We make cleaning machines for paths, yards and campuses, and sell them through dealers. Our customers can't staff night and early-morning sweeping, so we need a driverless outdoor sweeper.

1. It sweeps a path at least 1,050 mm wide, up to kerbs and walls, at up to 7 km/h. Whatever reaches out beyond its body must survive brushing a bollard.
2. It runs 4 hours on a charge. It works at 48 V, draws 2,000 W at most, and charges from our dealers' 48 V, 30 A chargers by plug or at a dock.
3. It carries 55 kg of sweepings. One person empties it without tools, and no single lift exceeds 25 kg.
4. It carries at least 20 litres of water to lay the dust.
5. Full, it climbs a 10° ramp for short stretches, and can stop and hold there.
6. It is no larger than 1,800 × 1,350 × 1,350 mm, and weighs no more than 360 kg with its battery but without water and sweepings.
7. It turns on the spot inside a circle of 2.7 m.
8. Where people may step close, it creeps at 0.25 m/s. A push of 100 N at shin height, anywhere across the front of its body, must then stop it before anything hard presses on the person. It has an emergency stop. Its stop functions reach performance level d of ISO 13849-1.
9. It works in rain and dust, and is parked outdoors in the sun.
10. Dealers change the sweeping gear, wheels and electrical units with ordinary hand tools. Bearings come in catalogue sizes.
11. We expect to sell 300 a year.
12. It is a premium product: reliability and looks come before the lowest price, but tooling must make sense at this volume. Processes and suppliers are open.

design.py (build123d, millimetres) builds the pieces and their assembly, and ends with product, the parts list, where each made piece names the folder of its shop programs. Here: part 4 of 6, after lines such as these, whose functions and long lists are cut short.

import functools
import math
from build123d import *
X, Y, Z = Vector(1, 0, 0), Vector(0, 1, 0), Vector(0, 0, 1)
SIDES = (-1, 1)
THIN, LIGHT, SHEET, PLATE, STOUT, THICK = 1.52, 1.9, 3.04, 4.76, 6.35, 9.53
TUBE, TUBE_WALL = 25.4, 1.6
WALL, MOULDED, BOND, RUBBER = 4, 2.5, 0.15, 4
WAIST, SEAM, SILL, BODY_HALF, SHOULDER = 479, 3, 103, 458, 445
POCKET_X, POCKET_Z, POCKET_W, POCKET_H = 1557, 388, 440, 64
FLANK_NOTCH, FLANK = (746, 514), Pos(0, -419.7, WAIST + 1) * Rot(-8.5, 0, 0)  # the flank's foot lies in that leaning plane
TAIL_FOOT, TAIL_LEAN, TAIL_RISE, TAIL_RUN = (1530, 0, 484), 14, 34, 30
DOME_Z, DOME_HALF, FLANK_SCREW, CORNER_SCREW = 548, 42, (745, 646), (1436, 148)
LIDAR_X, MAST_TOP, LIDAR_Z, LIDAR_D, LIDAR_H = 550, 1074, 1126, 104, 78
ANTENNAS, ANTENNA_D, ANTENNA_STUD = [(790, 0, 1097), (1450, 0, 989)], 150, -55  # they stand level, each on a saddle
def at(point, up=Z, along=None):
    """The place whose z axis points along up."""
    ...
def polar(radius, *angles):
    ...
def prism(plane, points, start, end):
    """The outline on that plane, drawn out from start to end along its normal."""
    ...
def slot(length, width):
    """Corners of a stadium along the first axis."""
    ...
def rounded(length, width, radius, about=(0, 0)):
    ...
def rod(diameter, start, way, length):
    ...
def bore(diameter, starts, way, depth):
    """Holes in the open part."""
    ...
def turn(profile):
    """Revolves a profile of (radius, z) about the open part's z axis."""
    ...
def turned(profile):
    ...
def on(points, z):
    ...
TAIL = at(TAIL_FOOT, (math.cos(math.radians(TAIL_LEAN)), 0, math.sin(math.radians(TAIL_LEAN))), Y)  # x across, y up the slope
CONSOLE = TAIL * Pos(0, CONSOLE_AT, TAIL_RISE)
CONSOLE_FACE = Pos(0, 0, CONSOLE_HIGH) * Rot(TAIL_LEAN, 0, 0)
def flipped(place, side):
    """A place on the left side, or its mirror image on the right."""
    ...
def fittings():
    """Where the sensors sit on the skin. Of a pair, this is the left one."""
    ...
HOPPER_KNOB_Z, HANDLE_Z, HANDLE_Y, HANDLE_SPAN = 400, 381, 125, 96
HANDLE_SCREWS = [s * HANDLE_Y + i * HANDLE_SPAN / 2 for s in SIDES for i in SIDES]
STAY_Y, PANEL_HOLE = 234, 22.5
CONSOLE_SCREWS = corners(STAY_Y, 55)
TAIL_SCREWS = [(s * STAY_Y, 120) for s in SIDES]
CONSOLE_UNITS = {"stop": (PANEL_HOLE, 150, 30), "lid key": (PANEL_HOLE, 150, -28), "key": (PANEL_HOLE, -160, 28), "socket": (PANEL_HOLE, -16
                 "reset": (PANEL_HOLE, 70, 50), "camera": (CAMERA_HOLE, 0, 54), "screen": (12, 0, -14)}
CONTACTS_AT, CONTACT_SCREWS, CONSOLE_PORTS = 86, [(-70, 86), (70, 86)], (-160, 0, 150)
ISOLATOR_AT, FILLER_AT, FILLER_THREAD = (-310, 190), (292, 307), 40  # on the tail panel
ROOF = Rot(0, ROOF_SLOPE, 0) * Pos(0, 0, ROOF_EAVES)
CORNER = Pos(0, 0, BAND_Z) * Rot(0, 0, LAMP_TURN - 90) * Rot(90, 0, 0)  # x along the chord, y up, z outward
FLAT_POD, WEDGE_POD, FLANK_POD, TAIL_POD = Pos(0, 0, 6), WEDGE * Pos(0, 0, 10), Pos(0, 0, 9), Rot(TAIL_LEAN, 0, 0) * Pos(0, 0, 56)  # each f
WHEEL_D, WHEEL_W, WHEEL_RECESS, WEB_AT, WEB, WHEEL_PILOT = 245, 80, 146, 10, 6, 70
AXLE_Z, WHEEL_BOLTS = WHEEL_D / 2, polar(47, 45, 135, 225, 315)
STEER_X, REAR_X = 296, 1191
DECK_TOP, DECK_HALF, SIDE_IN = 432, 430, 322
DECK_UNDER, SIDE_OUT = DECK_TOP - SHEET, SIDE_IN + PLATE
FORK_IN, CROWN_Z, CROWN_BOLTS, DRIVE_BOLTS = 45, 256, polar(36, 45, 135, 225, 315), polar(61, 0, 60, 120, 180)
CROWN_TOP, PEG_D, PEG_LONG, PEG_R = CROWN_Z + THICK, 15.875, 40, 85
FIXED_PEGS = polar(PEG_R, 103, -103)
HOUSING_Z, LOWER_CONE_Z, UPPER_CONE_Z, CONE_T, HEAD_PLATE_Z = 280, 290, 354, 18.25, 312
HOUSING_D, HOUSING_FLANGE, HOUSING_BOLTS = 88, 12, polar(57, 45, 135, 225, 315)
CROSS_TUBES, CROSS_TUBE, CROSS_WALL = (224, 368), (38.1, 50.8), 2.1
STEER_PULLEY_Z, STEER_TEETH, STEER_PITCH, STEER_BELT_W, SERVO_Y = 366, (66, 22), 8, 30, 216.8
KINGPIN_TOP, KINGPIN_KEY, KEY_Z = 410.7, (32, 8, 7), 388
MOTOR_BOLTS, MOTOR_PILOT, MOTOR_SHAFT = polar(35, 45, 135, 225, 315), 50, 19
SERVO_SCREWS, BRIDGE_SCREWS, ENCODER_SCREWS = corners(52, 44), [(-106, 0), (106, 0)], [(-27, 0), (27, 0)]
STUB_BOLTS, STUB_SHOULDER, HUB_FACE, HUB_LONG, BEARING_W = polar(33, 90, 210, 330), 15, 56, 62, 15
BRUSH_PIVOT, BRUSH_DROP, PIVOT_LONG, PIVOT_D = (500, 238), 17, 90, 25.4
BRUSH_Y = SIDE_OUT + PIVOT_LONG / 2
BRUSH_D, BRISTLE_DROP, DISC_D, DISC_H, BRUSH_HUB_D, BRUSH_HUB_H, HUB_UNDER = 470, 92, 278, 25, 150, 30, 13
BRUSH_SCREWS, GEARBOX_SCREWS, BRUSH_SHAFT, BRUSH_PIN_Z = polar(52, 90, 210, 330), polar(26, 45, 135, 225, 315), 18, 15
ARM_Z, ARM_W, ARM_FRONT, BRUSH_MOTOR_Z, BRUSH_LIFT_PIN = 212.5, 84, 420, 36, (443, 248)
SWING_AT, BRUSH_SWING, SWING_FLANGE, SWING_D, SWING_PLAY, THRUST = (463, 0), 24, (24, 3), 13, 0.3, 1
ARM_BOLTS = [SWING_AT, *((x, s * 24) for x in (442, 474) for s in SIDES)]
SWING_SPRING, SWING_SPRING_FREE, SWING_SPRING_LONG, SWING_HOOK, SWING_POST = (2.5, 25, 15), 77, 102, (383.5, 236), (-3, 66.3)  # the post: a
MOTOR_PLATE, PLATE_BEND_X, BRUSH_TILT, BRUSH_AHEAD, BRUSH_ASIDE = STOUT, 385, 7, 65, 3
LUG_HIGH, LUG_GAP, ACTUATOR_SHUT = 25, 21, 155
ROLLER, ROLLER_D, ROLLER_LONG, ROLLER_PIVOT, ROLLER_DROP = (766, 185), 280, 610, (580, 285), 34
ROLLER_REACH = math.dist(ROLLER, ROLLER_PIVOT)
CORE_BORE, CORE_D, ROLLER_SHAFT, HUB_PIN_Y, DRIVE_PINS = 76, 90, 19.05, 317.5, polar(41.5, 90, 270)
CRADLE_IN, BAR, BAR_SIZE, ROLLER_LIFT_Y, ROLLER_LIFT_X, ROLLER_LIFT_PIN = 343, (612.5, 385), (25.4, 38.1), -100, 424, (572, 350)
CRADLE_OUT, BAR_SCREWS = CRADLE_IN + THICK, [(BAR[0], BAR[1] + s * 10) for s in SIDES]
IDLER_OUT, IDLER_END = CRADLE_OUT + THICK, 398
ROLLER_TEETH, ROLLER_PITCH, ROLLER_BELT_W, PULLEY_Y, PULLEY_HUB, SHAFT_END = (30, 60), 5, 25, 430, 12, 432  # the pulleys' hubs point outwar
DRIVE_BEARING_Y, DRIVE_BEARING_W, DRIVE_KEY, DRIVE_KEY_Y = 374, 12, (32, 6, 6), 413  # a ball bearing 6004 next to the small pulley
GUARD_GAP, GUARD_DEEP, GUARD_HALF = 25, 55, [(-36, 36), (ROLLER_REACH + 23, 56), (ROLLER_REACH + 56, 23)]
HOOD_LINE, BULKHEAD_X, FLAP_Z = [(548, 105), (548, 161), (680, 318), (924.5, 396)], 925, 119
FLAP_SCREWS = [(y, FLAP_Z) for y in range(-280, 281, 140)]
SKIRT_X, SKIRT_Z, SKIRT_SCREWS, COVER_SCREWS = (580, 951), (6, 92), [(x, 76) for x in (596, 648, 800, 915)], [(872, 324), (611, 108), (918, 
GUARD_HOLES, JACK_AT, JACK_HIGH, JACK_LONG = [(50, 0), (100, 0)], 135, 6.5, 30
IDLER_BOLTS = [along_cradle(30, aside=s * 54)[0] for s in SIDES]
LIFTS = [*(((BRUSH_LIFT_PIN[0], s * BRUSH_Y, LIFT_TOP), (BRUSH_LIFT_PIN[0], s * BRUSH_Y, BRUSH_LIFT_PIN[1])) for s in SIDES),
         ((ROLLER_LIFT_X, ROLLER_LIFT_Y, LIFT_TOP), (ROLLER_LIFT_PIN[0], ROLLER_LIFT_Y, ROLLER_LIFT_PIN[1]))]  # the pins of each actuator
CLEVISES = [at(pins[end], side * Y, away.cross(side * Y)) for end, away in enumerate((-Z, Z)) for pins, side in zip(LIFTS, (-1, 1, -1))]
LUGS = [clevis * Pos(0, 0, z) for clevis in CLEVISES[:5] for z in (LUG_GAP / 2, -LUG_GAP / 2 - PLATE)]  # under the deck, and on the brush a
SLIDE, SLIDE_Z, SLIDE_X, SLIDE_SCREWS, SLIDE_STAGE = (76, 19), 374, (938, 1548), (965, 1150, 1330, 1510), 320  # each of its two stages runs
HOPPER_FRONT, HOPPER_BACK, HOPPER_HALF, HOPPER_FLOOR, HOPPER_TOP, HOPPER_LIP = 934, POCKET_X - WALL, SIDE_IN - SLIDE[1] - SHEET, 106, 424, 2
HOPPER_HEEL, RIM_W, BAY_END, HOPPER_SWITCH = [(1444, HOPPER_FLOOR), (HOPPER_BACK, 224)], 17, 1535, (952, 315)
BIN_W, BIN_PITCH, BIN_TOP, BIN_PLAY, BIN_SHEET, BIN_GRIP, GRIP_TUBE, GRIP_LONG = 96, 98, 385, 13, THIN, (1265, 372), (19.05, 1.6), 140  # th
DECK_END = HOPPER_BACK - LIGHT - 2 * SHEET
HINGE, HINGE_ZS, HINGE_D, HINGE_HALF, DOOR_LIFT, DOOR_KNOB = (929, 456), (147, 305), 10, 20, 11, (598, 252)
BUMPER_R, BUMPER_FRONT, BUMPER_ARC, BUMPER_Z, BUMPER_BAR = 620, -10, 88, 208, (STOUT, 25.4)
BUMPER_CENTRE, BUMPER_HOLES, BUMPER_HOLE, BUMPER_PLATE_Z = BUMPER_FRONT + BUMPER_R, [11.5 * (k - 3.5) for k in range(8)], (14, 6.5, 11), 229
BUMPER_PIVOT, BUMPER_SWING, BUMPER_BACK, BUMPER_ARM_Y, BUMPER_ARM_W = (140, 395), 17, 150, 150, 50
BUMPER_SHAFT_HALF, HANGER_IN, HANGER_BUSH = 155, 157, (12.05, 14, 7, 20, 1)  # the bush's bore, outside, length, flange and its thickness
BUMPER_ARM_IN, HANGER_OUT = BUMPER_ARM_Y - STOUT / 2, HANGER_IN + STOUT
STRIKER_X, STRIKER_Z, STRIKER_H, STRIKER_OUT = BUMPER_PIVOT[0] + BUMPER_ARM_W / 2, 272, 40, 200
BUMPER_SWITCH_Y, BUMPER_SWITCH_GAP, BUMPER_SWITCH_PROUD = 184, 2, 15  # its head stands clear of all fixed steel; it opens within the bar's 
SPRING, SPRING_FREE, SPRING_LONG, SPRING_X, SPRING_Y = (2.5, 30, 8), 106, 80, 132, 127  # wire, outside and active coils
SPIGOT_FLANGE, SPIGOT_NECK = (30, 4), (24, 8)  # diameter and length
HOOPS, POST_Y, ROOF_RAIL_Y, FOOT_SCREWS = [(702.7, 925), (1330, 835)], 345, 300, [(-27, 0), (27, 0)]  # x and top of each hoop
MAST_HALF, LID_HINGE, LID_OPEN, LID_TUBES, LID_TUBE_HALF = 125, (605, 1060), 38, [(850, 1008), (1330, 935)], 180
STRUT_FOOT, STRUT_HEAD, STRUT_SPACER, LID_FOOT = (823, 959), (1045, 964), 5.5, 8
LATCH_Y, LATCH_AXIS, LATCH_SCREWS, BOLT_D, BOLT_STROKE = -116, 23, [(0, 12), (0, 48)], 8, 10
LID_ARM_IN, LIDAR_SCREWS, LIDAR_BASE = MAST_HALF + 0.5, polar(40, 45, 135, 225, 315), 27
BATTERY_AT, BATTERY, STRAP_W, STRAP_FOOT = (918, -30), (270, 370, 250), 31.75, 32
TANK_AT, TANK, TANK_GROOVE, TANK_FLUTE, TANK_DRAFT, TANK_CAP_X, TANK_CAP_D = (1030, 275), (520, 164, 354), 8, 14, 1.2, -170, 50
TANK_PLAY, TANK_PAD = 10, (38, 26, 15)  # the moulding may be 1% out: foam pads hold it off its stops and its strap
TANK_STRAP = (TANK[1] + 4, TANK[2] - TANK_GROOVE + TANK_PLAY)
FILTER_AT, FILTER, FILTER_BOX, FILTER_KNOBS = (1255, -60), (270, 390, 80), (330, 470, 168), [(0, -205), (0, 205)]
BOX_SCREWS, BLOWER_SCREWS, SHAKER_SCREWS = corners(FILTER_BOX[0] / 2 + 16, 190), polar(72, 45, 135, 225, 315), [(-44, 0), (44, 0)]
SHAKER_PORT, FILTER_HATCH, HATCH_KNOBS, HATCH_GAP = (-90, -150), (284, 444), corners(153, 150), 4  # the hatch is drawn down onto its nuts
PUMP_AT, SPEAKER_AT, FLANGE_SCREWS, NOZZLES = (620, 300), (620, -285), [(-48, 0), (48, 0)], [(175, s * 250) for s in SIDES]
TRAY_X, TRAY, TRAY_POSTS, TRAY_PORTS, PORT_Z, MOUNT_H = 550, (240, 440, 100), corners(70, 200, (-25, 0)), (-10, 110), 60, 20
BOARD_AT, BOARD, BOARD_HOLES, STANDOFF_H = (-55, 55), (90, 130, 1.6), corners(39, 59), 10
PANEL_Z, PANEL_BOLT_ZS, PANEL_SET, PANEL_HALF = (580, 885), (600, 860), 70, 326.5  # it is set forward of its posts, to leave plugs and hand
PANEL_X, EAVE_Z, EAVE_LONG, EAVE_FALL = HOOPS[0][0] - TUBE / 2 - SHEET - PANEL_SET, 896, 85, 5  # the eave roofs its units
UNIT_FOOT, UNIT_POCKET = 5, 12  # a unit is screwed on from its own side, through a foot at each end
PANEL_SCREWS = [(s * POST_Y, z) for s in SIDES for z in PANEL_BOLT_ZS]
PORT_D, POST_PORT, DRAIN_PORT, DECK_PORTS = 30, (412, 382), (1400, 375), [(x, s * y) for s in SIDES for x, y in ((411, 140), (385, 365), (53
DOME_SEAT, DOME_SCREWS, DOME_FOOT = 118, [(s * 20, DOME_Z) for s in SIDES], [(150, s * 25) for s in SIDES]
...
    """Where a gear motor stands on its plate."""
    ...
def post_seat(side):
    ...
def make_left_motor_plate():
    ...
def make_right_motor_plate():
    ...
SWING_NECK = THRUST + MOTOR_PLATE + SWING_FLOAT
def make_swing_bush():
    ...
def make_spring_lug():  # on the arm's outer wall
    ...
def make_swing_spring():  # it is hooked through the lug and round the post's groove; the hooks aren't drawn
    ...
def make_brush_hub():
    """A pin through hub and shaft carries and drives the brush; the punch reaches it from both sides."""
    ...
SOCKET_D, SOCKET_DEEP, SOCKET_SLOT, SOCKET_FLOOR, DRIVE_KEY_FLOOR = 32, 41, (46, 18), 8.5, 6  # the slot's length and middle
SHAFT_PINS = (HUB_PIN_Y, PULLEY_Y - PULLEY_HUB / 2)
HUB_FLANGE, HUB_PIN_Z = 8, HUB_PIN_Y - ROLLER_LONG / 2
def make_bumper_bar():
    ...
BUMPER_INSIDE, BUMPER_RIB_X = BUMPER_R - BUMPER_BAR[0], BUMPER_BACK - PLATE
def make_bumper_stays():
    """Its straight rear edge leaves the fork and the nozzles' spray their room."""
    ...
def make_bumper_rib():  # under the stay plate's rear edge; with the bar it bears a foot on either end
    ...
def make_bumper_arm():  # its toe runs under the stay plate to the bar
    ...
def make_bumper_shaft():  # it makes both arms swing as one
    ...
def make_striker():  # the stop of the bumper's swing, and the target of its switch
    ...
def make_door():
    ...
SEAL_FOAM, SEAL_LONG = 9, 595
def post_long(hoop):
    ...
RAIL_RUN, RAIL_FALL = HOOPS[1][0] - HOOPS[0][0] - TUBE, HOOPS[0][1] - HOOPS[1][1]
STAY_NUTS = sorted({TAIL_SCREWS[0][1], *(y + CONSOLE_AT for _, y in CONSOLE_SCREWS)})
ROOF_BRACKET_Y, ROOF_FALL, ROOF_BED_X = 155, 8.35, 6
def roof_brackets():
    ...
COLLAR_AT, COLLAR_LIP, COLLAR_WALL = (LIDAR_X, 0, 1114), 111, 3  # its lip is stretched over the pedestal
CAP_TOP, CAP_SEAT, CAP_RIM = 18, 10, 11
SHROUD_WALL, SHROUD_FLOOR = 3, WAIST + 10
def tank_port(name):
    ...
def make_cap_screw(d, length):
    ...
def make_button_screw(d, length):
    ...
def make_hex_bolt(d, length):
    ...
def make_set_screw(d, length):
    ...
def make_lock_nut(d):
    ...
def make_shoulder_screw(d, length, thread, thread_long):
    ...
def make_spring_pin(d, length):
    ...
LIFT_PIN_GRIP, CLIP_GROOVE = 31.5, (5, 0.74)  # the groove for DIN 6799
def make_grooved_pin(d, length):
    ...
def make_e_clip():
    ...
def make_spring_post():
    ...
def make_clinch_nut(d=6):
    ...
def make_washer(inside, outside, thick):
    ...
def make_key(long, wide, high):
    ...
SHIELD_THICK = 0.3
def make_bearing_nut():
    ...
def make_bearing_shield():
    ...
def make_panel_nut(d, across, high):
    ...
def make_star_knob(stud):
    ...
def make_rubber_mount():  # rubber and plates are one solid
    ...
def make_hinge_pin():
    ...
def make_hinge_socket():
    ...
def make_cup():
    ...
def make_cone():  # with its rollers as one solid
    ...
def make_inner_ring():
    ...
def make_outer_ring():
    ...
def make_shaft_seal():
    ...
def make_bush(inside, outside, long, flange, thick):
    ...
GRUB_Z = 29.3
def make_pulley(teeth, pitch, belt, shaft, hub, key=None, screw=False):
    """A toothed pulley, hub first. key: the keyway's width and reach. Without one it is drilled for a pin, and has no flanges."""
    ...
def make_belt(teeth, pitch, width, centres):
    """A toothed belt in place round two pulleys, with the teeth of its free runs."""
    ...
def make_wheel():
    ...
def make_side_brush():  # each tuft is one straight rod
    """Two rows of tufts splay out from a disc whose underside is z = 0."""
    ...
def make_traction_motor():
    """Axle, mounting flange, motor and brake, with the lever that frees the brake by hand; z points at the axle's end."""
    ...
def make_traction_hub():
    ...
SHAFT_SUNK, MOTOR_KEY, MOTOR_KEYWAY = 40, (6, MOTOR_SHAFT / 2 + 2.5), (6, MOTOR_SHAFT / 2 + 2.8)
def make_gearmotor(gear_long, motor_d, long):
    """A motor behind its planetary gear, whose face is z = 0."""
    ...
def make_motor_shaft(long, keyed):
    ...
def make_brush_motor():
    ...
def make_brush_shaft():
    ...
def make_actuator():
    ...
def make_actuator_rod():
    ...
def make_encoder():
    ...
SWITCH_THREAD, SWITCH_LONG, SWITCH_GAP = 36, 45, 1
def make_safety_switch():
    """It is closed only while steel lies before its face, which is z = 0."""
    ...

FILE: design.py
def make_latch_bolt():
    """The lid's arm pushes it back by its bevel."""
    r, tip = BOLT_D / 2, -16.5
    with BuildPart() as bolt:
        add([rod(BOLT_D, (0, tip, LATCH_AXIS), Y, 10 - tip), rod(12, (0, 10, LATCH_AXIS), Y, 20)])
        add(prism(Plane.YZ, [(tip, LATCH_AXIS + 1 - r), (tip + BOLT_D, LATCH_AXIS + 1 + r), (tip, LATCH_AXIS + 1 + r)], -r, r), mode=Mode.SUBTRACT)
    return bolt.part


def make_lidar_base():
    with BuildPart() as base:
        turn([(0, 0), (LIDAR_D / 2, 0, -1), (LIDAR_D / 2, LIDAR_BASE, -1), (0, LIDAR_BASE)])
        with Locations((0, 0, LIDAR_BASE / 2)), PolarLocations(LIDAR_D / 2, 35, -136, 280):
            Box(8, 3, 19, mode=Mode.SUBTRACT)
        add(rod(12, (LIDAR_D / 2 - 6, 0, LIDAR_BASE / 2), X, 14))  # its side outlet, capped
        bore(6, on(LIDAR_SCREWS, 0), Z, 12)
    return base.part


def make_lidar_window():
    return turned([(0, LIDAR_BASE), (50, LIDAR_BASE), (50, LIDAR_H), (3, LIDAR_H), (3, LIDAR_H - 9), (0, LIDAR_H - 9)])


def make_dome_sensor():
    with BuildPart() as sensor:
        turn([(0, 0), (30, 0), (30, 26, -1), (26, 26), (26, 54, 25.9), (0, 54)])
        add(prism(Plane.YZ, [(20, 0), (20, 30), (36, 30), (54, 14), (54, 0)], -22, 22))  # the cable's housing, underneath
        bore(4, [(y, 0, 0) for y, _ in DOME_SCREWS], Z, 8)
    return sensor.part


def make_antenna():
    r = ANTENNA_D / 2
    with BuildPart() as antenna:
        turn([(0, 0.6), (5, 0.6), (5, 0), (r, 0), (r, 4), [(r - 1, 5), (0.75 * r, 17), (0.4 * r, 25), (4, 28)], (0, 28)])  # the dimple clears the scar of the saddle's gate
        add(rod(13, (ANTENNA_STUD, 0, 0), -Z, 22))
    return antenna.part


def panel_unit(head):
    return turned([(0, -42), (10.4, -42, -1), (10.4, -14), (11, -14), (11, 0), *head])


def make_stop_button():
    return panel_unit([(15, 0), (15, 12), (11, 12), (11, 22), (20, 22), (20, 38, 8), (0, 39)])


def make_key_switch():
    return panel_unit([(14.5, 0), (14.5, 8, -2), (9, 8), (9, 14, -1), (0, 14)])


def make_lid_lock():
    return panel_unit([(14.5, 0), (14.5, 5, -2), (0, 5)])


def make_reset_button():
    return panel_unit([(14.5, 0), (14.5, 9, -1), (11, 9), (11, 11, 1), (0, 11)])


def make_isolator():
    with BuildPart() as switch:
        add(panel_unit([(24, 0), (24, 10, 3), (9, 10), (9, 16), (0, 16)]))
        add(prism(Plane.XY, slot(50, 10), 14, 30))
    return switch.part


def make_charge_socket():
    return panel_unit([(16, 0), (16, 16, 3), (0, 16)])


def make_screen():
    with BuildPart() as screen:
        add([prism(Plane.XY, rounded(190, 82, 6), 0, 12), rod(11, (0, 0, 0), -Z, 14)])
        add(prism(Plane.XY, rounded(170, 62, 2), 11.4, 12), mode=Mode.SUBTRACT)
    return screen.part


def make_charge_contacts():
    with BuildPart() as contacts:
        add(prism(Plane.XY, rounded(180, 44, 8), 0, 18))
        add([prism(Plane.XY, rounded(64, 28, 4, (s * 44, 0)), 18, 21) for s in SIDES])
        bore(6, [(x, 0, 0) for x, _ in CONTACT_SCREWS], Z, 10)
    return contacts.part


# ---------------------------------------------------------------- where each copy stands; of a pair, the left one comes first
HERE, FLIP = Location(), Rot(180, 0, 0)


def outward(x, y, z, side):
    """A place on one side whose z points outward and whose y points up."""
    return at((x, side * y, z), side * Y, -side * X)


def both(y, *points):
    return [outward(x, y, z, s) for s in SIDES for x, z in points]


def upright(y):
    """For a flat piece drawn in x and z, from y to the left."""
    return at((0, y, 0), -Y, X)


def pair(inside, thick):
    return [upright(-inside), upright(inside + thick)]


def across(x, y=0):
    """For a flat piece drawn in y and z, from x rearward."""
    return at((x, y, 0), X, Y)


def spread(seats, z=0, points=((0, 0),), turned_by=HERE):
    return [seat * Pos(x, y, z) * turned_by for seat in seats for x, y in points]


def beneath(seats, z=0, points=((0, 0),)):
    return spread(seats, z, points, FLIP)


def radial(seats, radius, z):
    return [seat * at((radius, 0, z), X) for seat in seats]


STRUT_Y, SERVO_HUB_Z, TRAY_Z = LID_ARM_IN + PLATE + STRUT_SPACER + 3.1, 423, DECK_TOP + MOUNT_H
STEER_HUB = 10
STEER_PULLEY_TOP = STEER_PULLEY_Z + STEER_HUB + STEER_BELT_W + 5


def chassis_places():
    head = [Pos(STEER_X, 0, 0)]
    cases = [at(top, Vector(low) - Vector(top), back) for (top, low), back in zip(LIFTS, (-X, -X, Z))]
    post_x, stay_seats = HINGE[0] + HINGE_D / 2, both(SIDE_OUT, *shifted(SIDE_STAYS, (STAY_SCREW, 0)))
    hinges = [Pos(HINGE[0], s * HINGE[1], z) for s in SIDES for z in HINGE_ZS]
    return {
        "Deck": [HERE], "Deck stop": DECK_STOPS, "Side plate": pair(SIDE_IN, PLATE), "Chamber hood": [HERE], "Bulkhead": [across(BULKHEAD_X)],
        "Cross tube": [at((x, 0, HEAD_PLATE_Z + THICK + CROSS_TUBE[1] / 2), Y, X) for x in CROSS_TUBES], "Axle beam": [at((REAR_X, 0, AXLE_BEAM_Z), Y, X)],
        "Head plate": spread(head, HEAD_PLATE_Z), "Peg": spread(head, HEAD_PLATE_Z + THICK - PEG_LONG, FIXED_PEGS) + spread(head, CROWN_Z, [(PEG_R, 0)]),
        "Belt shield": [across(CROSS_TUBES[0] - CROSS_TUBE[0] / 2 - LIGHT), across(CROSS_TUBES[1] + CROSS_TUBE[0] / 2)],
        "Belt floor": [Pos(STEER_X, s * (SIDE_IN + HEAD_HALF) / 2, HEAD_PLATE_Z + THICK - LIGHT) for s in SIDES],
        **{name: [at((x, s * (BODY_HALF - WALL), z), s * Z, X) for s in SIDES] for name, (x, z) in zip(("Side stay", "Corner stay"), SIDE_STAYS)},
        "Side stay nut": spread(stay_seats, SHEET), "Side stay screw": beneath(stay_seats, -PLATE),
        "Visor bracket": visor_brackets(), "Visor post": spread(visor_brackets(), -SHEET, [VISOR_SCREW]), "Visor washer": beneath(visor_brackets(), -SHEET, [VISOR_SCREW]),
        "Visor nut": spread(visor_brackets(), VISOR_POST[2], [VISOR_SCREW]), "Visor screw": beneath(visor_brackets(), -SHEET - 1.6, [VISOR_SCREW]),
        "Pivot bar": [at((BRUSH_PIVOT[0], 0, BRUSH_PIVOT[1]), Y, X)], "Door post": [at((post_x + SHEET, 0, 0), -X, -Y), across(post_x)],
        "Shell stay": shell_stays(), "Battery tray": [Pos(*BATTERY_AT, DECK_TOP)],
        "Lug": LUGS[:6], "Arm lug": LUGS[6:], "Bar lug": [Pos(0, ROLLER_LIFT_Y) * place for place in pair(LUG_GAP / 2, PLATE)],
        "Clevis bolt": spread(CLEVISES[:3], LUG_GAP / 2 + PLATE), "Clevis nut": beneath(CLEVISES[:3], -LUG_GAP / 2 - PLATE),
        "Lift pin": spread(CLEVISES[3:], LIFT_PIN_GRIP / 2), "Lift clip": [at((pin * Pos(0, 0, -LIFT_PIN_GRIP / 2 - 0.72)).position, Plane(pin).z_dir, -X) for pin in CLEVISES[3:]],
        "Actuator": cases, "Actuator rod": [case * Pos(0, 0, math.dist(*pins) - ACTUATOR_SHUT) for case, pins in zip(cases, LIFTS)],
        "Rubber mount": spread([Pos(TRAY_X, 0, 0)], DECK_TOP, TRAY_POSTS),
        "Door": pair(BODY_HALF - THIN, THIN), "Hinge pin": hinges, "Hinge socket": hinges,
        "Star knob": both(BODY_HALF, DOOR_KNOB) + [at((HOPPER_BACK, 0, HOPPER_KNOB_Z), X)],
        "Deck nut": beneath([HERE], DECK_UNDER, deck_nuts()) + [at((DECK_END + SHEET, 0, HOPPER_KNOB_Z), -X)], "Stay nut": beneath(both(BODY_HALF - THIN - SHEET, DOOR_KNOB)),
        **brackets(), "Deck screw": [seat for seats in deck_screws().values() for seat in seats]}


def bumper_places():
    flange, face = SPIGOT_FLANGE[1], STRIKER_X - BUMPER_SWITCH_GAP
    seats = [at((x, s * SPRING_Y, STRIKER_Z), way * X, -way * s * Y) for x, way in ((SPRING_X - flange, 1), (SPRING_X + SPRING_LONG + flange, -1)) for s in SIDES]  # on the arms, then on the hangers
    switches = [at((face, s * BUMPER_SWITCH_Y, STRIKER_Z), -X, s * Y) for s in SIDES]
    mounts = spread(switches, BUMPER_SWITCH_PROUD)
    return {
        "Bumper bar": [Pos(BUMPER_CENTRE, 0, BUMPER_Z)], "Bumper stays": [HERE], "Bumper rib": [across(BUMPER_RIB_X)], "Bumper arm": pair(BUMPER_ARM_IN, STOUT),
        "Bumper shaft": [at((BUMPER_PIVOT[0], 0, BUMPER_PIVOT[1]), Y, X)], "Striker": [at((STRIKER_X, s * (BUMPER_ARM_IN + STRIKER_OUT) / 2, STRIKER_Z), X, Y) for s in SIDES],
        "Bumper hanger": pair(HANGER_IN, STOUT), "Hanger bush": beneath(both(HANGER_IN, BUMPER_PIVOT)), "Bumper screw": both(BUMPER_SHAFT_HALF, BUMPER_PIVOT),
        "Switch bracket": mounts, "Bumper switch": switches, "Switch nut": beneath(mounts) + spread(mounts, PLATE),
        "Spring seat": spread(seats, -PLATE), "Spring spigot": seats, "Seat screw": beneath(seats, -PLATE), "Bumper spring": spread(seats[:2], flange)}


def wheel_places():
    head, front, rear = [Pos(STEER_X, 0, 0)], [outward(STEER_X, 0, AXLE_Z, -1)], both(SIDE_OUT, (REAR_X, AXLE_Z))
    cones = beneath(head, LOWER_CONE_Z + CONE_T) + spread(head, UPPER_CONE_Z - CONE_T)
    servo = beneath([Pos(STEER_X, SERVO_Y, DECK_TOP + PLATE)])
    pinion = spread(servo, DECK_TOP + PLATE - SERVO_HUB_Z)
    wheels = front + spread(rear, STUB_SHOULDER + HUB_FACE - WEB_AT)
    bearings = [axle * Pos(0, 0, z) for axle in rear for z in (STUB_SHOULDER, STUB_END - BEARING_W)]
    return {
        "Kingpin housing": head, "Housing screw": beneath(head, HEAD_PLATE_Z - HOUSING_FLANGE, HOUSING_BOLTS), "Cup": cones, "Cone": cones,
        "Shaft seal": spread(head, HOUSING_Z), "Kingpin": head, "Bearing shield": spread(head, UPPER_CONE_Z), "Bearing nut": spread(head, UPPER_CONE_Z + SHIELD_THICK),
        "Key": [at((STEER_X + KEY_FLOOR, 0, KEY_Z), X, Z)],
        "Fork crown": spread(head, CROWN_Z), "Axle leg": spread(front, FORK_IN), "Drive leg": spread(front, -FORK_IN - THICK), "Crown bolt": beneath(head, CROWN_Z, CROWN_BOLTS),
        "Kingpin pulley": spread(head, STEER_PULLEY_Z), "Pulley washer": spread(head, STEER_PULLEY_TOP), "Magnet bolt": spread(head, STEER_PULLEY_TOP + 3),
        "Servo plate": [Pos(STEER_X, SERVO_Y, DECK_TOP)], "Servo": servo, "Servo shaft": servo, "Servo screw": spread(servo, PLATE, MOTOR_BOLTS),
        "Servo pulley": pinion, "Servo set screw": radial(pinion, MOTOR_KEY[1] + 8, PULLEY_HUB / 2),
        "Steering belt": [at((STEER_X, 0, STEER_PULLEY_TOP - 2.5 - STEER_BELT_W / 2), Z, Y)],
        "Encoder bridge": spread(head, DECK_TOP), "Encoder": spread(head, DECK_TOP + SHEET), "Encoder screw": spread(head, DECK_TOP + SHEET + 3, ENCODER_SCREWS),
        "Traction motor": front, "Traction hub": front, "Drive screw": beneath(front, -FORK_IN - THICK, DRIVE_BOLTS),
        "Axle washer": spread(front, FORK_IN + THICK), "Axle bolt": spread(front, FORK_IN + THICK + 2.5),
        "Wheel": wheels, "Wheel bolt": spread(wheels, WEB_AT + WEB, WHEEL_BOLTS),
        "Stub axle": rear, "Stub screw": beneath(rear, -PLATE, STUB_BOLTS), "Wheel hub": spread(rear, STUB_SHOULDER), "Inner ring": bearings, "Outer ring": bearings,
        "Bearing spacer": spread(rear, STUB_SHOULDER + BEARING_W), "Hub washer": spread(rear, STUB_END), "Hub nut": spread(rear, STUB_END + 6)}


def brush_places():
    pivots, ends, arms, seats = both(BRUSH_Y, BRUSH_PIVOT), both(PIVOT_END, BRUSH_PIVOT), [Pos(0, s * BRUSH_Y, 0) for s in SIDES], [brush_seat(s) for s in SIDES]
    motors = [seat * Rot(0, 0, 90 + s * 90) for seat, s in zip(seats, SIDES)]
    spindles = [seat * Rot(0, 0, s * 80) for seat, s in zip(seats, SIDES)]
    hubs = spread(spindles, -HUB_UNDER - BRUSH_HUB_H)
    discs, flanges = spread(hubs, -DISC_H), ARM_Z - SWING_NECK - SWING_FLANGE[1]
    return {
        "Brush arm": arms, "Pivot tube": pivots, "Pivot bush": [p * way * Pos(0, 0, PIVOT_HALF) for p in pivots for way in (HERE, FLIP)], "Pivot washer": ends, "Pivot screw": spread(ends, 3),
        "Left motor plate": [motor_plate(-1)], "Right motor plate": [motor_plate(1)], "Arm screw": spread(arms, ARM_Z + SHEET, ARM_BOLTS), "Arm nut": beneath(arms, flanges, ARM_BOLTS),
        "Swing bush": spread(arms, flanges, ARM_BOLTS), "Thrust washer": spread(arms, ARM_Z - THRUST, ARM_BOLTS), "Spring lug": pair(BRUSH_Y + ARM_W / 2, PLATE),
        "Spring post": [post_seat(s) for s in SIDES], "Swing spring": beneath(both(BRUSH_Y + ARM_W / 2, SWING_HOOK)),
        "Brush motor": motors, "Brush shaft": spindles, "Gearbox screw": beneath(motors, -MOTOR_PLATE, GEARBOX_SCREWS),
        "Brush hub": hubs, "Hub pin": radial(hubs, 20, BRUSH_PIN_Z), "Side brush": discs, "Brush washer": beneath(discs, 0, BRUSH_SCREWS), "Brush screw": beneath(discs, -2, BRUSH_SCREWS)}


def roller_places():
    axis, reach = [at((ROLLER[0], 0, ROLLER[1]), Y, X)], Vector(ROLLER[0] - ROLLER_PIVOT[0], 0, ROLLER[1] - ROLLER_PIVOT[1])
    hubs, trunnions, motor = both(ROLLER_LONG / 2, ROLLER), both(SIDE_OUT, ROLLER_PIVOT), both(SIDE_IN, ROLLER_PIVOT)[1:]
    bearings = [at((ROLLER[0], s * y, ROLLER[1]), s * Y, reach) for s, y in zip(SIDES, (IDLER_OUT, CRADLE_OUT))]
    cradle, ears = [at((ROLLER_PIVOT[0], CRADLE_OUT, ROLLER_PIVOT[1]), Y, reach)], [(s * 45, 0) for s in SIDES]
    pinion, guard, outrigger = beneath(motor, PULLEY_Y - SIDE_IN), spread(cradle, GUARD_GAP), spread(motor, DRIVE_BEARING_Y - SIDE_IN)
    flaps = [across(x - RUBBER) for x in (HOOD_LINE[0][0] - SHEET / 2, BULKHEAD_X)]
    return {
        "Roller shaft": axis, "Roller brush": axis, "Idler hub": hubs[:1], "Roller hub": hubs[1:], "Drive pin": spread(hubs[1:], HUB_FLANGE, DRIVE_PINS),
        "Cross pin": [radial(axis, 20, z)[0] for z in SHAFT_PINS],
        "Trunnion": trunnions[:1], "Drive trunnion": trunnions[1:], "Trunnion screw": spread(trunnions, 8, MOTOR_BOLTS), "Trunnion nut": beneath(trunnions[:1], -PLATE, MOTOR_BOLTS),
        "Roller motor": motor, "Roller motor shaft": motor, "Drive shaft": motor, "Drive inner ring": outrigger, "Drive outer ring": outrigger,
        "Drive key": [motor[0] * at((DRIVE_KEY_FLOOR, 0, DRIVE_KEY_Y - SIDE_IN), X, Z)], "Motor pulley": pinion, "Motor set screw": radial(pinion, MOTOR_KEY[1] + 8, PULLEY_HUB / 2),
        "Roller pulley": beneath(axis, PULLEY_Y), "Roller belt": spread(cradle, PULLEY_Y - PULLEY_HUB - 2.5 - ROLLER_BELT_W / 2 - CRADLE_OUT),
        "Cradle stub": pair(CRADLE_IN, THICK)[:1], "Cradle arm": pair(CRADLE_IN, THICK)[1:], "Idler arm": pair(CRADLE_OUT, THICK)[:1], "Idler bolt": both(IDLER_OUT, *IDLER_BOLTS)[:2],
        "Cradle bush": beneath(both(CRADLE_IN, ROLLER_PIVOT)), "Cradle bar": [at((BAR[0], 0, BAR[1]), -Y, X)], "Bar screw": both(CRADLE_OUT, *BAR_SCREWS),
        "Flange bearing": bearings, "Flange bearing ring": bearings, "Bearing washer": spread(bearings, 12, ears), "Bearing screw": spread(bearings, 16, ears),
        "Grub screw": radial(bearings, ROLLER_SHAFT / 2 + 5, GRUB_Z), "Jack lug": radial(cradle, JACK_AT, JACK_HIGH),
        "Jack screw": beneath(radial(cradle, ROLLER_REACH - 56.5 - JACK_LONG, JACK_HIGH)),
        "Guard spacer": spread(guard, -GUARD_GAP, GUARD_HOLES), "Guard back": guard, "Guard post": spread(guard, LIGHT, GUARD_HOLES),
        "Belt guard": spread(guard, LIGHT + GUARD_DEEP), "Guard screw": spread(guard, 2 * LIGHT + GUARD_DEEP, GUARD_HOLES),
        "Chamber cover": pair(SIDE_OUT, SHEET), "Cover bolt": both(SIDE_OUT + SHEET, *COVER_SCREWS),
        "Skirt": pair(SIDE_OUT + SHEET, RUBBER), "Skirt strip": pair(SIDE_OUT + SHEET + RUBBER, SHEET), "Skirt bolt": both(SIDE_OUT + 2 * SHEET + RUBBER, *SKIRT_SCREWS),
        "Front flap": flaps[:1], "Rear flap": flaps[1:], "Flap strip": spread(flaps, -SHEET), "Flap bolt": beneath(flaps, -SHEET, FLAP_SCREWS),
        "Flap nut": spread(flaps, RUBBER + SHEET, FLAP_SCREWS), "Skirt nut": beneath(both(SIDE_OUT, *SKIRT_SCREWS))}


def hopper_places():
    bay, frame_top, rim = [Pos(*FILTER_AT, DECK_TOP)], FILTER[2] + SHEET, FILTER_BOX[2]
    hatch, bins = spread(bay, rim + HATCH_GAP), [Pos(0, k * BIN_PITCH / 2, 0) for k in (-5, -3, -1, 1, 3, 5)]
    rails, screws, switch = [at((SLIDE_X[0], s * SIDE_IN, SLIDE_Z), X, s * Z) for s in SIDES], [(x, SLIDE_Z) for x in SLIDE_SCREWS], both(SIDE_IN, HOPPER_SWITCH)[:1]
    return {
        "Hopper tub": [HERE], "Left hopper side": [HERE], "Right hopper side": [HERE], "Fascia": [HERE], "Slide shim": pair(HOPPER_HALF, SHEET),
        "Outer rail": rails, "Middle rail": rails, "Inner rail": rails, "Outer rail screw": both(SIDE_OUT, *screws), "Inner rail screw": beneath(both(HOPPER_HALF - LIGHT, *screws)),
        "Bin tub": bins, "Bin side": [place * side for place in bins for side in pair(BIN_W / 2 - BIN_SHEET, BIN_SHEET)], "Bin grip": [place * at((BIN_GRIP[0], 0, BIN_GRIP[1]), X) for place in bins],
        "Bin bridge": [place * across(x) for place in bins for x in (BIN_GRIP[0] - GRIP_LONG / 2 - SHEET, BIN_GRIP[0] + GRIP_LONG / 2)],
        "Hopper switch": spread(switch, HOPPER_HALF + 2 * SWITCH_GAP - SIDE_IN), "Hopper switch nut": beneath(switch) + spread(switch, PLATE),
        "Handle": [at((POCKET_X, s * HANDLE_Y, HANDLE_Z), X, Y) for s in SIDES], "Handle screw": [at((HOPPER_BACK - LIGHT, y, HANDLE_Z), -X) for y in HANDLE_SCREWS],
        "Mouth seal": [across(BULKHEAD_X + SHEET)], "Rim seal": [Pos((HOPPER_FRONT + HOPPER_BACK) / 2, s * (HOPPER_HALF + RIM_W - 7), DECK_UNDER - SEAL_FOAM + 2) for s in SIDES],
        "Filter": bay, "Shaker frame": spread(bay, FILTER[2]), "Filter knob": spread(bay, frame_top, FILTER_KNOBS),
        "Shaker motor": spread(bay, frame_top), "Shaker screw": spread(bay, frame_top + 5, SHAKER_SCREWS), "Shaker nut": beneath(bay, FILTER[2], SHAKER_SCREWS),
        "Filter hood": bay, "Filter end": [Pos(*FILTER_AT, DECK_TOP) * place for place in pair(FILTER_BOX[1] / 2, LIGHT)],
        "Hatch nut": spread(bay, rim, HATCH_KNOBS), "Hatch seal": spread(bay, rim), "Filter hatch": hatch, "Hatch knob": spread(hatch, SHEET, HATCH_KNOBS),
        "Blower": spread(hatch, SHEET), "Blower wheel": spread(hatch, SHEET), "Blower screw": beneath(hatch, 0, BLOWER_SCREWS),
        "Tank": [Pos(*TANK_AT, DECK_TOP)], "Tank strap": [Pos(*TANK_AT, DECK_TOP)], "Tank cap": [Pos(TANK_AT[0] + TANK_CAP_X, TANK_AT[1], DECK_TOP + TANK[2])],
        "Tank pad": beneath(DECK_STOPS[-2:], 0, [(0, STOP_HIGH - 2 - TANK_PAD[1] / 2)]) + beneath([at((*TANK_AT, DECK_TOP), Z, Y)], TANK_STRAP[1], [(k * (TANK_PAD[0] + 2), 0) for k in (-1, 0, 1)]),
        "Tank inlet": [Pos(*TANK_AT, DECK_TOP) * tank_port("inlet")], "Drain tap": [Pos(*TANK_AT, DECK_TOP) * tank_port("drain")],
        "Pump": [Pos(*PUMP_AT, DECK_TOP)], "Nozzle": beneath([HERE], DECK_UNDER, NOZZLES), "Nozzle nut": spread([HERE], DECK_TOP, NOZZLES)}


def frame_places():
    (x0, z0), (x1, z1) = HOOPS
    lidar, hinges, pins = [Pos(LIDAR_X, 0, 0)], both(MAST_HALF, LID_HINGE), both(LID_ARM_IN + PLATE, STRUT_FOOT, STRUT_HEAD)
    struts = [at((STRUT_FOOT[0], s * STRUT_Y, STRUT_FOOT[1]), (STRUT_HEAD[0] - STRUT_FOOT[0], 0, STRUT_HEAD[1] - STRUT_FOOT[1]), Z) for s in SIDES]
    latch = [Pos(x1, LATCH_Y, z1)]
    posts = [[Pos(x, s * POST_Y, DECK_TOP + PLATE + post_long(k) / 2) for s in SIDES] for k, (x, _) in enumerate(HOOPS)]
    return {
        "Frame foot": [Pos(x, s * POST_Y, DECK_TOP) for x, _ in HOOPS for s in SIDES], "Front post": posts[0], "Rear post": posts[1],
        "Crossbar": [at((x0, 0, z0 - TUBE / 2), Y, X)], "Latch crossbar": [at((x1, 0, z1 - TUBE / 2), Y, X)],
        "Latch": latch, "Latch bolt": latch, "Latch screw": beneath(latch, -TUBE_WALL, LATCH_SCREWS),
        "Tail nut": beneath([TAIL], TAIL_RISE - WALL - SHEET, [(s * STAY_Y, up) for s in SIDES for up in STAY_NUTS]),
        "Roof rail": [at(((x0 + x1) / 2, s * ROOF_RAIL_Y, (z0 + z1 - TUBE) / 2), (RAIL_RUN, 0, -RAIL_FALL), Z) for s in SIDES],
        "Mast": [HERE], "Strut lug": pair(LID_ARM_IN, PLATE), "Tail stay": [Pos(0, s * STAY_Y, 0) for s in SIDES],
        "Pedestal": spread(lidar, MAST_TOP), "Lidar base": spread(lidar, LIDAR_Z), "Lidar window": spread(lidar, LIDAR_Z), "Lidar screw": beneath(lidar, MAST_TOP - SHEET, LIDAR_SCREWS),
        "Lidar cap": spread(lidar, LIDAR_Z + LIDAR_H), "Cap screw": spread(lidar, LIDAR_Z + LIDAR_H + CAP_SEAT),
        "Lid arm": pair(LID_ARM_IN, PLATE), "Lid tube": [at((x, 0, z + TUBE / 2), Y, X) for x, z in LID_TUBES], "Roof bracket": roof_brackets(),
        "Hinge screw": hinges, "Hinge nut": beneath(hinges, -SHEET), "Lid bumper": beneath([HERE], z1, [(x1, s * (LID_ARM_IN + PLATE / 2)) for s in SIDES]),
        "Strut tube": struts, "Strut rod": struts, "Strut spacer": pins, "Strut screw": pins}

def electric_places():
    brim, tray = PANEL_X + PANEL_SET, [Pos(TRAY_X, 0, TRAY_Z)]
    panel, board_holes, cheek_bolts = [across(PANEL_X)], shifted(BOARD_HOLES, BOARD_AT), [(s * POST_Y, CHEEK_BOLT_Z) for s in SIDES]
    (out, up), = polar(1, CHEEK_LEAN)
    return {
        "Battery": [Pos(*BATTERY_AT, DECK_TOP + SHEET)], "Battery strap": [Pos(*BATTERY_AT, DECK_TOP)],
        "Strap pad": [at((*BATTERY_AT, DECK_TOP + SHEET + BATTERY[2] - 0.2 * RUBBER), Z, Y)], "Speaker": [Pos(*SPEAKER_AT, DECK_TOP)],
        "Drive panel": panel, "Panel bolt": spread(panel, PANEL_SET + SHEET + TUBE_WALL, PANEL_SCREWS), "Panel nut": beneath(panel, PANEL_SET, PANEL_SCREWS),
        "Cheek stay": [at((brim, s * POST_Y, CHEEK_BOLT_Z), Vector(0, s * out, up).cross(X), -X) * Pos(0, CHEEK_REACH) for s in SIDES],
        "Cheek stay bolt": spread(panel, PANEL_SET + SHEET + TUBE_WALL, cheek_bolts), "Cheek stay nut": beneath(panel, PANEL_SET - SHEET, cheek_bolts),
        **{name: spread(panel, SHEET, spots) for name, (_, spots) in PANEL_UNITS.items()},
        "Panel screw": spread(panel, SHEET + UNIT_FOOT, unit_screws(PANEL_UNITS)), "Unit nut": beneath(panel, 0, unit_screws(PANEL_UNITS)),
        "Visor stay": [visor_stay()], "Visor stay screw": spread(panel, SHEET, [(0, VISOR_STAY_SCREW_Z)]), "Visor stay nut": beneath(panel, -SHEET, [(0, VISOR_STAY_SCREW_Z)]),
        "Electronics tray": tray, "Tray post": spread(tray, SHEET, TRAY_POSTS), "Electronics cover": tray, "Tray cover screw": spread(tray, SHEET + TRAY[2] + LIGHT, TRAY_POSTS),
        **{name: spread(tray, SHEET, spots) for name, (_, spots) in TRAY_UNITS.items()},
        "Tray screw": spread(tray, SHEET + UNIT_FOOT, unit_screws(TRAY_UNITS)), "Tray nut": beneath(tray, 0, unit_screws(TRAY_UNITS)),
        "Vehicle board": spread(tray, STANDOFF_H, [BOARD_AT]), "Board standoff": spread(tray, 0, board_holes), "Board screw": spread(tray, STANDOFF_H + BOARD[2], board_holes),
        "Grommet": spread([HERE], DECK_UNDER, [*DECK_PORTS, DRAIN_PORT]) + spread([across(HINGE[0] + HINGE_D / 2)], 0, [(s * POST_PORT[0], POST_PORT[1]) for s in SIDES])
        + [Pos(*shifted([SHAKER_PORT], FILTER_AT)[0], DECK_TOP + FILTER_BOX[2] + HATCH_GAP)] + [at((TRAY_X + s * (TRAY[0] / 2 - SHEET), y, TRAY_Z + PORT_Z), s * X) for s in SIDES for y in TRAY_PORTS]}


def skin_places():
    f = fittings()
    mirror_too = lambda *seats: [flipped(seat, s) for s in SIDES for seat in seats]
    pods = lambda face, *seats: [seat * face for seat in mirror_too(*seats)]
    flat, wedge, tail, flank = pods(FLAT_POD, f["front flank pod"]), pods(WEDGE_POD, *f["nose pods"]), pods(TAIL_POD, f["tail pod"]), pods(FLANK_POD, f["rear flank pod"])
    console = {name: [CONSOLE * CONSOLE_FACE * Pos(x, y)] for name, (_, x, y) in CONSOLE_UNITS.items()}
    dome = [at((DOME_SEAT, 0, DOME_Z), -X, Y)]
    shells = [f"{side} {name}" for name in ("lower side", "cheek", "shoulder", "tail lamp", "flank seal", "cheek seal", "visor seal") for side in ("Left", "Right")]
    return {
        **{name: [HERE] for name in ("Nose", *shells, "Visor", "Crest", "Brow seal", "Lid seal", "Tail seal", "Lamp band", "Dome shroud", "Dome bracket")}, "Roof": [ROOF],
        "Lidar collar": [Pos(COLLAR_AT)], "Front saddle": [Pos(ANTENNAS[0])], "Rear saddle": [Pos(ANTENNAS[1])], "Antenna": [Pos(top) for top in ANTENNAS],
        **{f"{side} {name}": [flipped(CORNER, s)] for name in ("lamp bezel", "front lamp") for side, s in zip(("Left", "Right"), SIDES)},
        "Left flank": [FLANK], "Right flank": [at((0, -FLANK.position.Y, FLANK.position.Z), Plane(flipped(FLANK, 1)).z_dir, X)],
        "Flank screw": mirror_too(f["flank screw"]), "Corner screw": both(BODY_HALF, CORNER_SCREW), "Tail panel": [TAIL], "Tail washer": spread([TAIL], TAIL_RISE, TAIL_SCREWS) + spread([CONSOLE], WALL, CONSOLE_SCREWS),
        "Tail screw": spread([TAIL], TAIL_RISE + 1.6, TAIL_SCREWS),
        "Console": [CONSOLE], "Console screw": spread([CONSOLE], WALL + 1.6, CONSOLE_SCREWS), "Screen": spread(console["screen"], 0.1),
        "Stop button": console["stop"], "Key switch": console["key"], "Lid lock": console["lid key"], "Charge socket": console["socket"], "Reset button": console["reset"],
        "Console nut": beneath([console[name][0] for name in ("stop", "key", "lid key", "socket", "reset")], -WALL),
        "Isolator": spread([TAIL], TAIL_RISE, [ISOLATOR_AT]), "Isolator nut": beneath([TAIL], TAIL_RISE - WALL, [ISOLATOR_AT]),
        "Filler neck": spread([TAIL], TAIL_RISE, [FILLER_AT]), "Filler nut": beneath([TAIL], TAIL_RISE - WALL, [FILLER_AT]),
        "Charge contacts": [TAIL * Pos(0, CONTACTS_AT, TAIL_RISE)], "Contact screw": beneath([TAIL], TAIL_RISE - WALL, CONTACT_SCREWS),
        "Flat bezel": flat, "Wedge bezel": wedge, "Tail bezel": tail, "Left flank bezel": flank[:1], "Right flank bezel": flank[1:], "Ultrasonic sensor": flat + wedge + tail + flank,
        "Camera": [f["front camera"], *mirror_too(f["flank camera"]), *spread(console["camera"], 0.1)], "Microphone": [f["microphone"]],
        "Dome sensor": dome, "Dome screw": beneath(dome, -SHROUD_WALL - SHEET, [(y, 0) for y, _ in DOME_SCREWS])}


def bed_seats():
    """Where the bed lies on each kind of bracket or stay that a shell is bonded to; z points away from the shell."""
    upright_pad = lambda z, lean: Pos(0, 0, z - DECK_TOP) * Rot(90 + lean, 0, 0)
    on_flange = Pos(STAY_SCREW, 0, 0) * Rot(90, 0, 0)
    return {"Body bracket": upright_pad(BODY_BRACKET_Z, 0), "Nose bracket": upright_pad(BODY_BRACKET_Z, NOSE_LEAN), "Hood bracket": upright_pad(HOOD_BRACKET_Z, HOOD_LEAN),
            "Visor bracket": upright_pad(VISOR_BRACKET_Z, VISOR_LEAN), "Visor stay": upright_pad(VISOR_STAY_Z, VISOR_STAY_LEAN),
            "Side stay": on_flange, "Cheek stay": on_flange, "Roof bracket": Rot(0, ROOF_FALL, 0) * Pos(ROOF_BED_X, 0, 0) * FLIP}


if __name__ == "__main__":
    PLACES = chassis_places() | bumper_places() | wheel_places() | brush_places() | roller_places() | hopper_places() | frame_places() | electric_places() | skin_places()
    PLACES["Bed"] = [place * seat for name, seat in bed_seats().items() for place in PLACES[name]]
    assembly = Compound(children=[
        PLACES["Deck"][0] * make_deck(),  # Deck-1
        *[place * make_deck_stop() for place in PLACES["Deck stop"]],  # Deck stop
        *[place * make_side_plate() for place in PLACES["Side plate"]],  # Side plate
        PLACES["Chamber hood"][0] * make_chamber_hood(),  # Chamber hood-1
        PLACES["Bulkhead"][0] * make_bulkhead(),  # Bulkhead-1
        *[place * make_cross_tube() for place in PLACES["Cross tube"]],  # Cross tube
        PLACES["Axle beam"][0] * make_axle_beam(),  # Axle beam-1
        PLACES["Head plate"][0] * make_head_plate(),  # Head plate-1
        *[place * make_peg() for place in PLACES["Peg"]],  # Peg
        *[place * make_belt_shield() for place in PLACES["Belt shield"]],  # Belt shield
        *[place * make_belt_floor() for place in PLACES["Belt floor"]],  # Belt floor
        *[place * make_side_stay() for place in PLACES["Side stay"]],  # Side stay
        *[place * make_corner_stay() for place in PLACES["Corner stay"]],  # Corner stay
        *[place * make_clinch_nut() for place in PLACES["Side stay nut"]],  # Side stay nut
        *[place * make_button_screw(6, 16) for place in PLACES["Side stay screw"]],  # Side stay screw
        *[place * make_visor_bracket() for place in PLACES["Visor bracket"]],  # Visor bracket
        *[place * make_visor_post() for place in PLACES["Visor post"]],  # Visor post
        *[place * make_washer(6.4, 12, 1.6) for place in PLACES["Visor washer"]],  # Visor washer
        *[place * make_clinch_nut() for place in PLACES["Visor nut"]],  # Visor nut
        *[place * make_cap_screw(6, 110) for place in PLACES["Visor screw"]],  # Visor screw
        PLACES["Pivot bar"][0] * make_pivot_bar(),  # Pivot bar-1
        *[place * make_door_post() for place in PLACES["Door post"]],  # Door post
        *[place * make_shell_stay() for place in PLACES["Shell stay"]],  # Shell stay
        *[place * make_bumper_hanger() for place in PLACES["Bumper hanger"]],  # Bumper hanger
        *[place * make_switch_bracket() for place in PLACES["Switch bracket"]],  # Switch bracket
        *[place * make_bush(*HANGER_BUSH) for place in PLACES["Hanger bush"]],  # Hanger bush
        *[place * make_spring_seat() for place in PLACES["Spring seat"]],  # Spring seat
        PLACES["Battery tray"][0] * make_battery_tray(),  # Battery tray-1
        *[place * make_lug() for place in PLACES["Lug"]],  # Lug
        *[place * make_arm_lug() for place in PLACES["Arm lug"]],  # Arm lug
        *[place * make_bar_lug() for place in PLACES["Bar lug"]],  # Bar lug
        *[place * make_cap_screw(6, 40) for place in PLACES["Clevis bolt"]],  # Clevis bolt
        *[place * make_lock_nut(6) for place in PLACES["Clevis nut"]],  # Clevis nut
        *[place * make_grooved_pin(6, 35) for place in PLACES["Lift pin"]],  # Lift pin
        *[place * make_e_clip() for place in PLACES["Lift clip"]],  # Lift clip
        *[place * make_actuator() for place in PLACES["Actuator"]],  # Actuator
        *[place * make_actuator_rod() for place in PLACES["Actuator rod"]],  # Actuator rod
        PLACES["Bumper bar"][0] * make_bumper_bar(),  # Bumper bar-1
        PLACES["Bumper stays"][0] * make_bumper_stays(),  # Bumper stays-1
        PLACES["Bumper rib"][0] * make_bumper_rib(),  # Bumper rib-1
        *[place * make_bumper_arm() for place in PLACES["Bumper arm"]],  # Bumper arm
        PLACES["Bumper shaft"][0] * make_bumper_shaft(),  # Bumper shaft-1
        *[place * make_striker() for place in PLACES["Striker"]],  # Striker
        *[place * make_shoulder_screw(12, 10, 10, 16) for place in PLACES["Bumper screw"]],  # Bumper screw
        *[place * make_safety_switch() for place in PLACES["Bumper switch"]],  # Bumper switch
        *[place * make_panel_nut(12, 15, 2.5) for place in PLACES["Switch nut"]],  # Switch nut
        *[place * make_rubber_mount() for place in PLACES["Rubber mount"]],  # Rubber mount
        *[place * make_spring_spigot() for place in PLACES["Spring spigot"]],  # Spring spigot
        *[place * make_bumper_spring() for place in PLACES["Bumper spring"]],  # Bumper spring
        *[place * make_button_screw(6, 16) for place in PLACES["Seat screw"]],  # Seat screw
        *[place * make_door() for place in PLACES["Door"]],  # Door
        *[place * make_hinge_pin() for place in PLACES["Hinge pin"]],  # Hinge pin
        *[place * make_hinge_socket() for place in PLACES["Hinge socket"]],  # Hinge socket
        *[place * make_star_knob(16) for place in PLACES["Star knob"]],  # Star knob
        *[place * make_clinch_nut() for place in PLACES["Deck nut"]],  # Deck nut
        *[place * make_clinch_nut() for place in PLACES["Stay nut"]],  # Stay nut
        *[place * make_body_bracket() for place in PLACES["Body bracket"]],  # Body bracket
        *[place * make_nose_bracket() for place in PLACES["Nose bracket"]],  # Nose bracket
        *[place * make_hood_bracket() for place in PLACES["Hood bracket"]],  # Hood bracket
        *[place * make_door_stay() for place in PLACES["Door stay"]],  # Door stay
        *[place * make_cap_screw(6, 12) for place in PLACES["Deck screw"]],  # Deck screw
        PLACES["Kingpin housing"][0] * make_kingpin_housing(),  # Kingpin housing-1
        *[place * make_cap_screw(10, 25) for place in PLACES["Housing screw"]],  # Housing screw
        *[place * make_cup() for place in PLACES["Cup"]],  # Cup
        *[place * make_cone() for place in PLACES["Cone"]],  # Cone
        PLACES["Shaft seal"][0] * make_shaft_seal(),  # Shaft seal-1
        PLACES["Kingpin"][0] * make_kingpin(),  # Kingpin-1
        PLACES["Bearing shield"][0] * make_bearing_shield(),  # Bearing shield-1
        PLACES["Bearing nut"][0] * make_bearing_nut(),  # Bearing nut-1
        PLACES["Key"][0] * make_key(*KINGPIN_KEY),  # Key-1
        PLACES["Fork crown"][0] * make_fork_crown(),  # Fork crown-1
        PLACES["Axle leg"][0] * make_axle_leg(),  # Axle leg-1
        PLACES["Drive leg"][0] * make_drive_leg(),  # Drive leg-1
        *[place * make_hex_bolt(10, 20) for place in PLACES["Crown bolt"]],  # Crown bolt
        PLACES["Kingpin pulley"][0] * make_pulley(STEER_TEETH[0], STEER_PITCH, STEER_BELT_W, 30, STEER_HUB, key=(8, 18.3)),  # Kingpin pulley-1
        PLACES["Pulley washer"][0] * make_washer(10.5, 40, 3),  # Pulley washer-1
        PLACES["Magnet bolt"][0] * make_hex_bolt(10, 20),  # Magnet bolt-1
        PLACES["Servo plate"][0] * make_servo_plate(),  # Servo plate-1
        PLACES["Servo"][0] * make_gearmotor(85, 66, 200),  # Servo-1
        PLACES["Servo shaft"][0] * make_motor_shaft(61, 46),  # Servo shaft-1
        *[place * make_cap_screw(6, 16) for place in PLACES["Servo screw"]],  # Servo screw
        PLACES["Servo pulley"][0] * make_pulley(STEER_TEETH[1], STEER_PITCH, STEER_BELT_W, MOTOR_SHAFT, PULLEY_HUB, key=MOTOR_KEYWAY, screw=True),  # Servo pulley-1
        PLACES["Servo set screw"][0] * make_set_screw(6, 8),  # Servo set screw-1
        PLACES["Steering belt"][0] * make_belt(STEER_TEETH, STEER_PITCH, STEER_BELT_W, SERVO_Y),  # Steering belt-1
        PLACES["Encoder bridge"][0] * make_encoder_bridge(),  # Encoder bridge-1
        PLACES["Encoder"][0] * make_encoder(),  # Encoder-1
        *[place * make_cap_screw(4, 8) for place in PLACES["Encoder screw"]],  # Encoder screw
        PLACES["Traction motor"][0] * make_traction_motor(),  # Traction motor-1
        PLACES["Traction hub"][0] * make_traction_hub(),  # Traction hub-1
        *[place * make_cap_screw(8, 20) for place in PLACES["Drive screw"]],  # Drive screw
        PLACES["Axle washer"][0] * make_washer(13, 24, 2.5),  # Axle washer-1
        PLACES["Axle bolt"][0] * make_hex_bolt(12, 30),  # Axle bolt-1
        *[place * make_wheel() for place in PLACES["Wheel"]],  # Wheel
        *[place * make_hex_bolt(10, 16) for place in PLACES["Wheel bolt"]],  # Wheel bolt
        *[place * make_stub_axle() for place in PLACES["Stub axle"]],  # Stub axle
        *[place * make_cap_screw(10, 16) for place in PLACES["Stub screw"]],  # Stub screw
        *[place * make_wheel_hub() for place in PLACES["Wheel hub"]],  # Wheel hub
        *[place * make_inner_ring() for place in PLACES["Inner ring"]],  # Inner ring
        *[place * make_outer_ring() for place in PLACES["Outer ring"]],  # Outer ring
        *[place * make_bearing_spacer() for place in PLACES["Bearing spacer"]],  # Bearing spacer
        *[place * make_washer(17, 40, 6) for place in PLACES["Hub washer"]],  # Hub washer
        *[place * make_lock_nut(16) for place in PLACES["Hub nut"]],  # Hub nut
        *[place * make_brush_arm() for place in PLACES["Brush arm"]],  # Brush arm
        *[place * make_pivot_tube() for place in PLACES["Pivot tube"]],  # Pivot tube
        *[place * make_bush(*PIVOT_BUSH) for place in PLACES["Pivot bush"]],  # Pivot bush
        *[place * make_washer(10.5, 40, 3) for place in PLACES["Pivot washer"]],  # Pivot washer
        *[place * make_hex_bolt(10, 20) for place in PLACES["Pivot screw"]],  # Pivot screw
        PLACES["Left motor plate"][0] * make_left_motor_plate(),  # Left motor plate-1
        PLACES["Right motor plate"][0] * make_right_motor_plate(),  # Right motor plate-1
        *[place * make_cap_screw(8, 25) for place in PLACES["Arm screw"]],  # Arm screw
        *[place * make_lock_nut(8) for place in PLACES["Arm nut"]],  # Arm nut
        *[place * make_swing_bush() for place in PLACES["Swing bush"]],  # Swing bush
        *[place * make_washer(13.2, 24, THRUST) for place in PLACES["Thrust washer"]],  # Thrust washer
        *[place * make_spring_lug() for place in PLACES["Spring lug"]],  # Spring lug
        *[place * make_spring_post() for place in PLACES["Spring post"]],  # Spring post
        *[place * make_swing_spring() for place in PLACES["Swing spring"]],  # Swing spring
        *[place * make_brush_motor() for place in PLACES["Brush motor"]],  # Brush motor
        *[place * make_brush_shaft() for place in PLACES["Brush shaft"]],  # Brush shaft
        *[place * make_button_screw(6, 14) for place in PLACES["Gearbox screw"]],  # Gearbox screw
        *[place * make_brush_hub() for place in PLACES["Brush hub"]],  # Brush hub
        *[place * make_spring_pin(6, 40) for place in PLACES["Hub pin"]],  # Hub pin
        *[place * make_side_brush() for place in PLACES["Side brush"]],  # Side brush
        *[place * make_washer(8.4, 24, 2) for place in PLACES["Brush washer"]],  # Brush washer
        *[place * make_cap_screw(8, 45) for place in PLACES["Brush screw"]],  # Brush screw
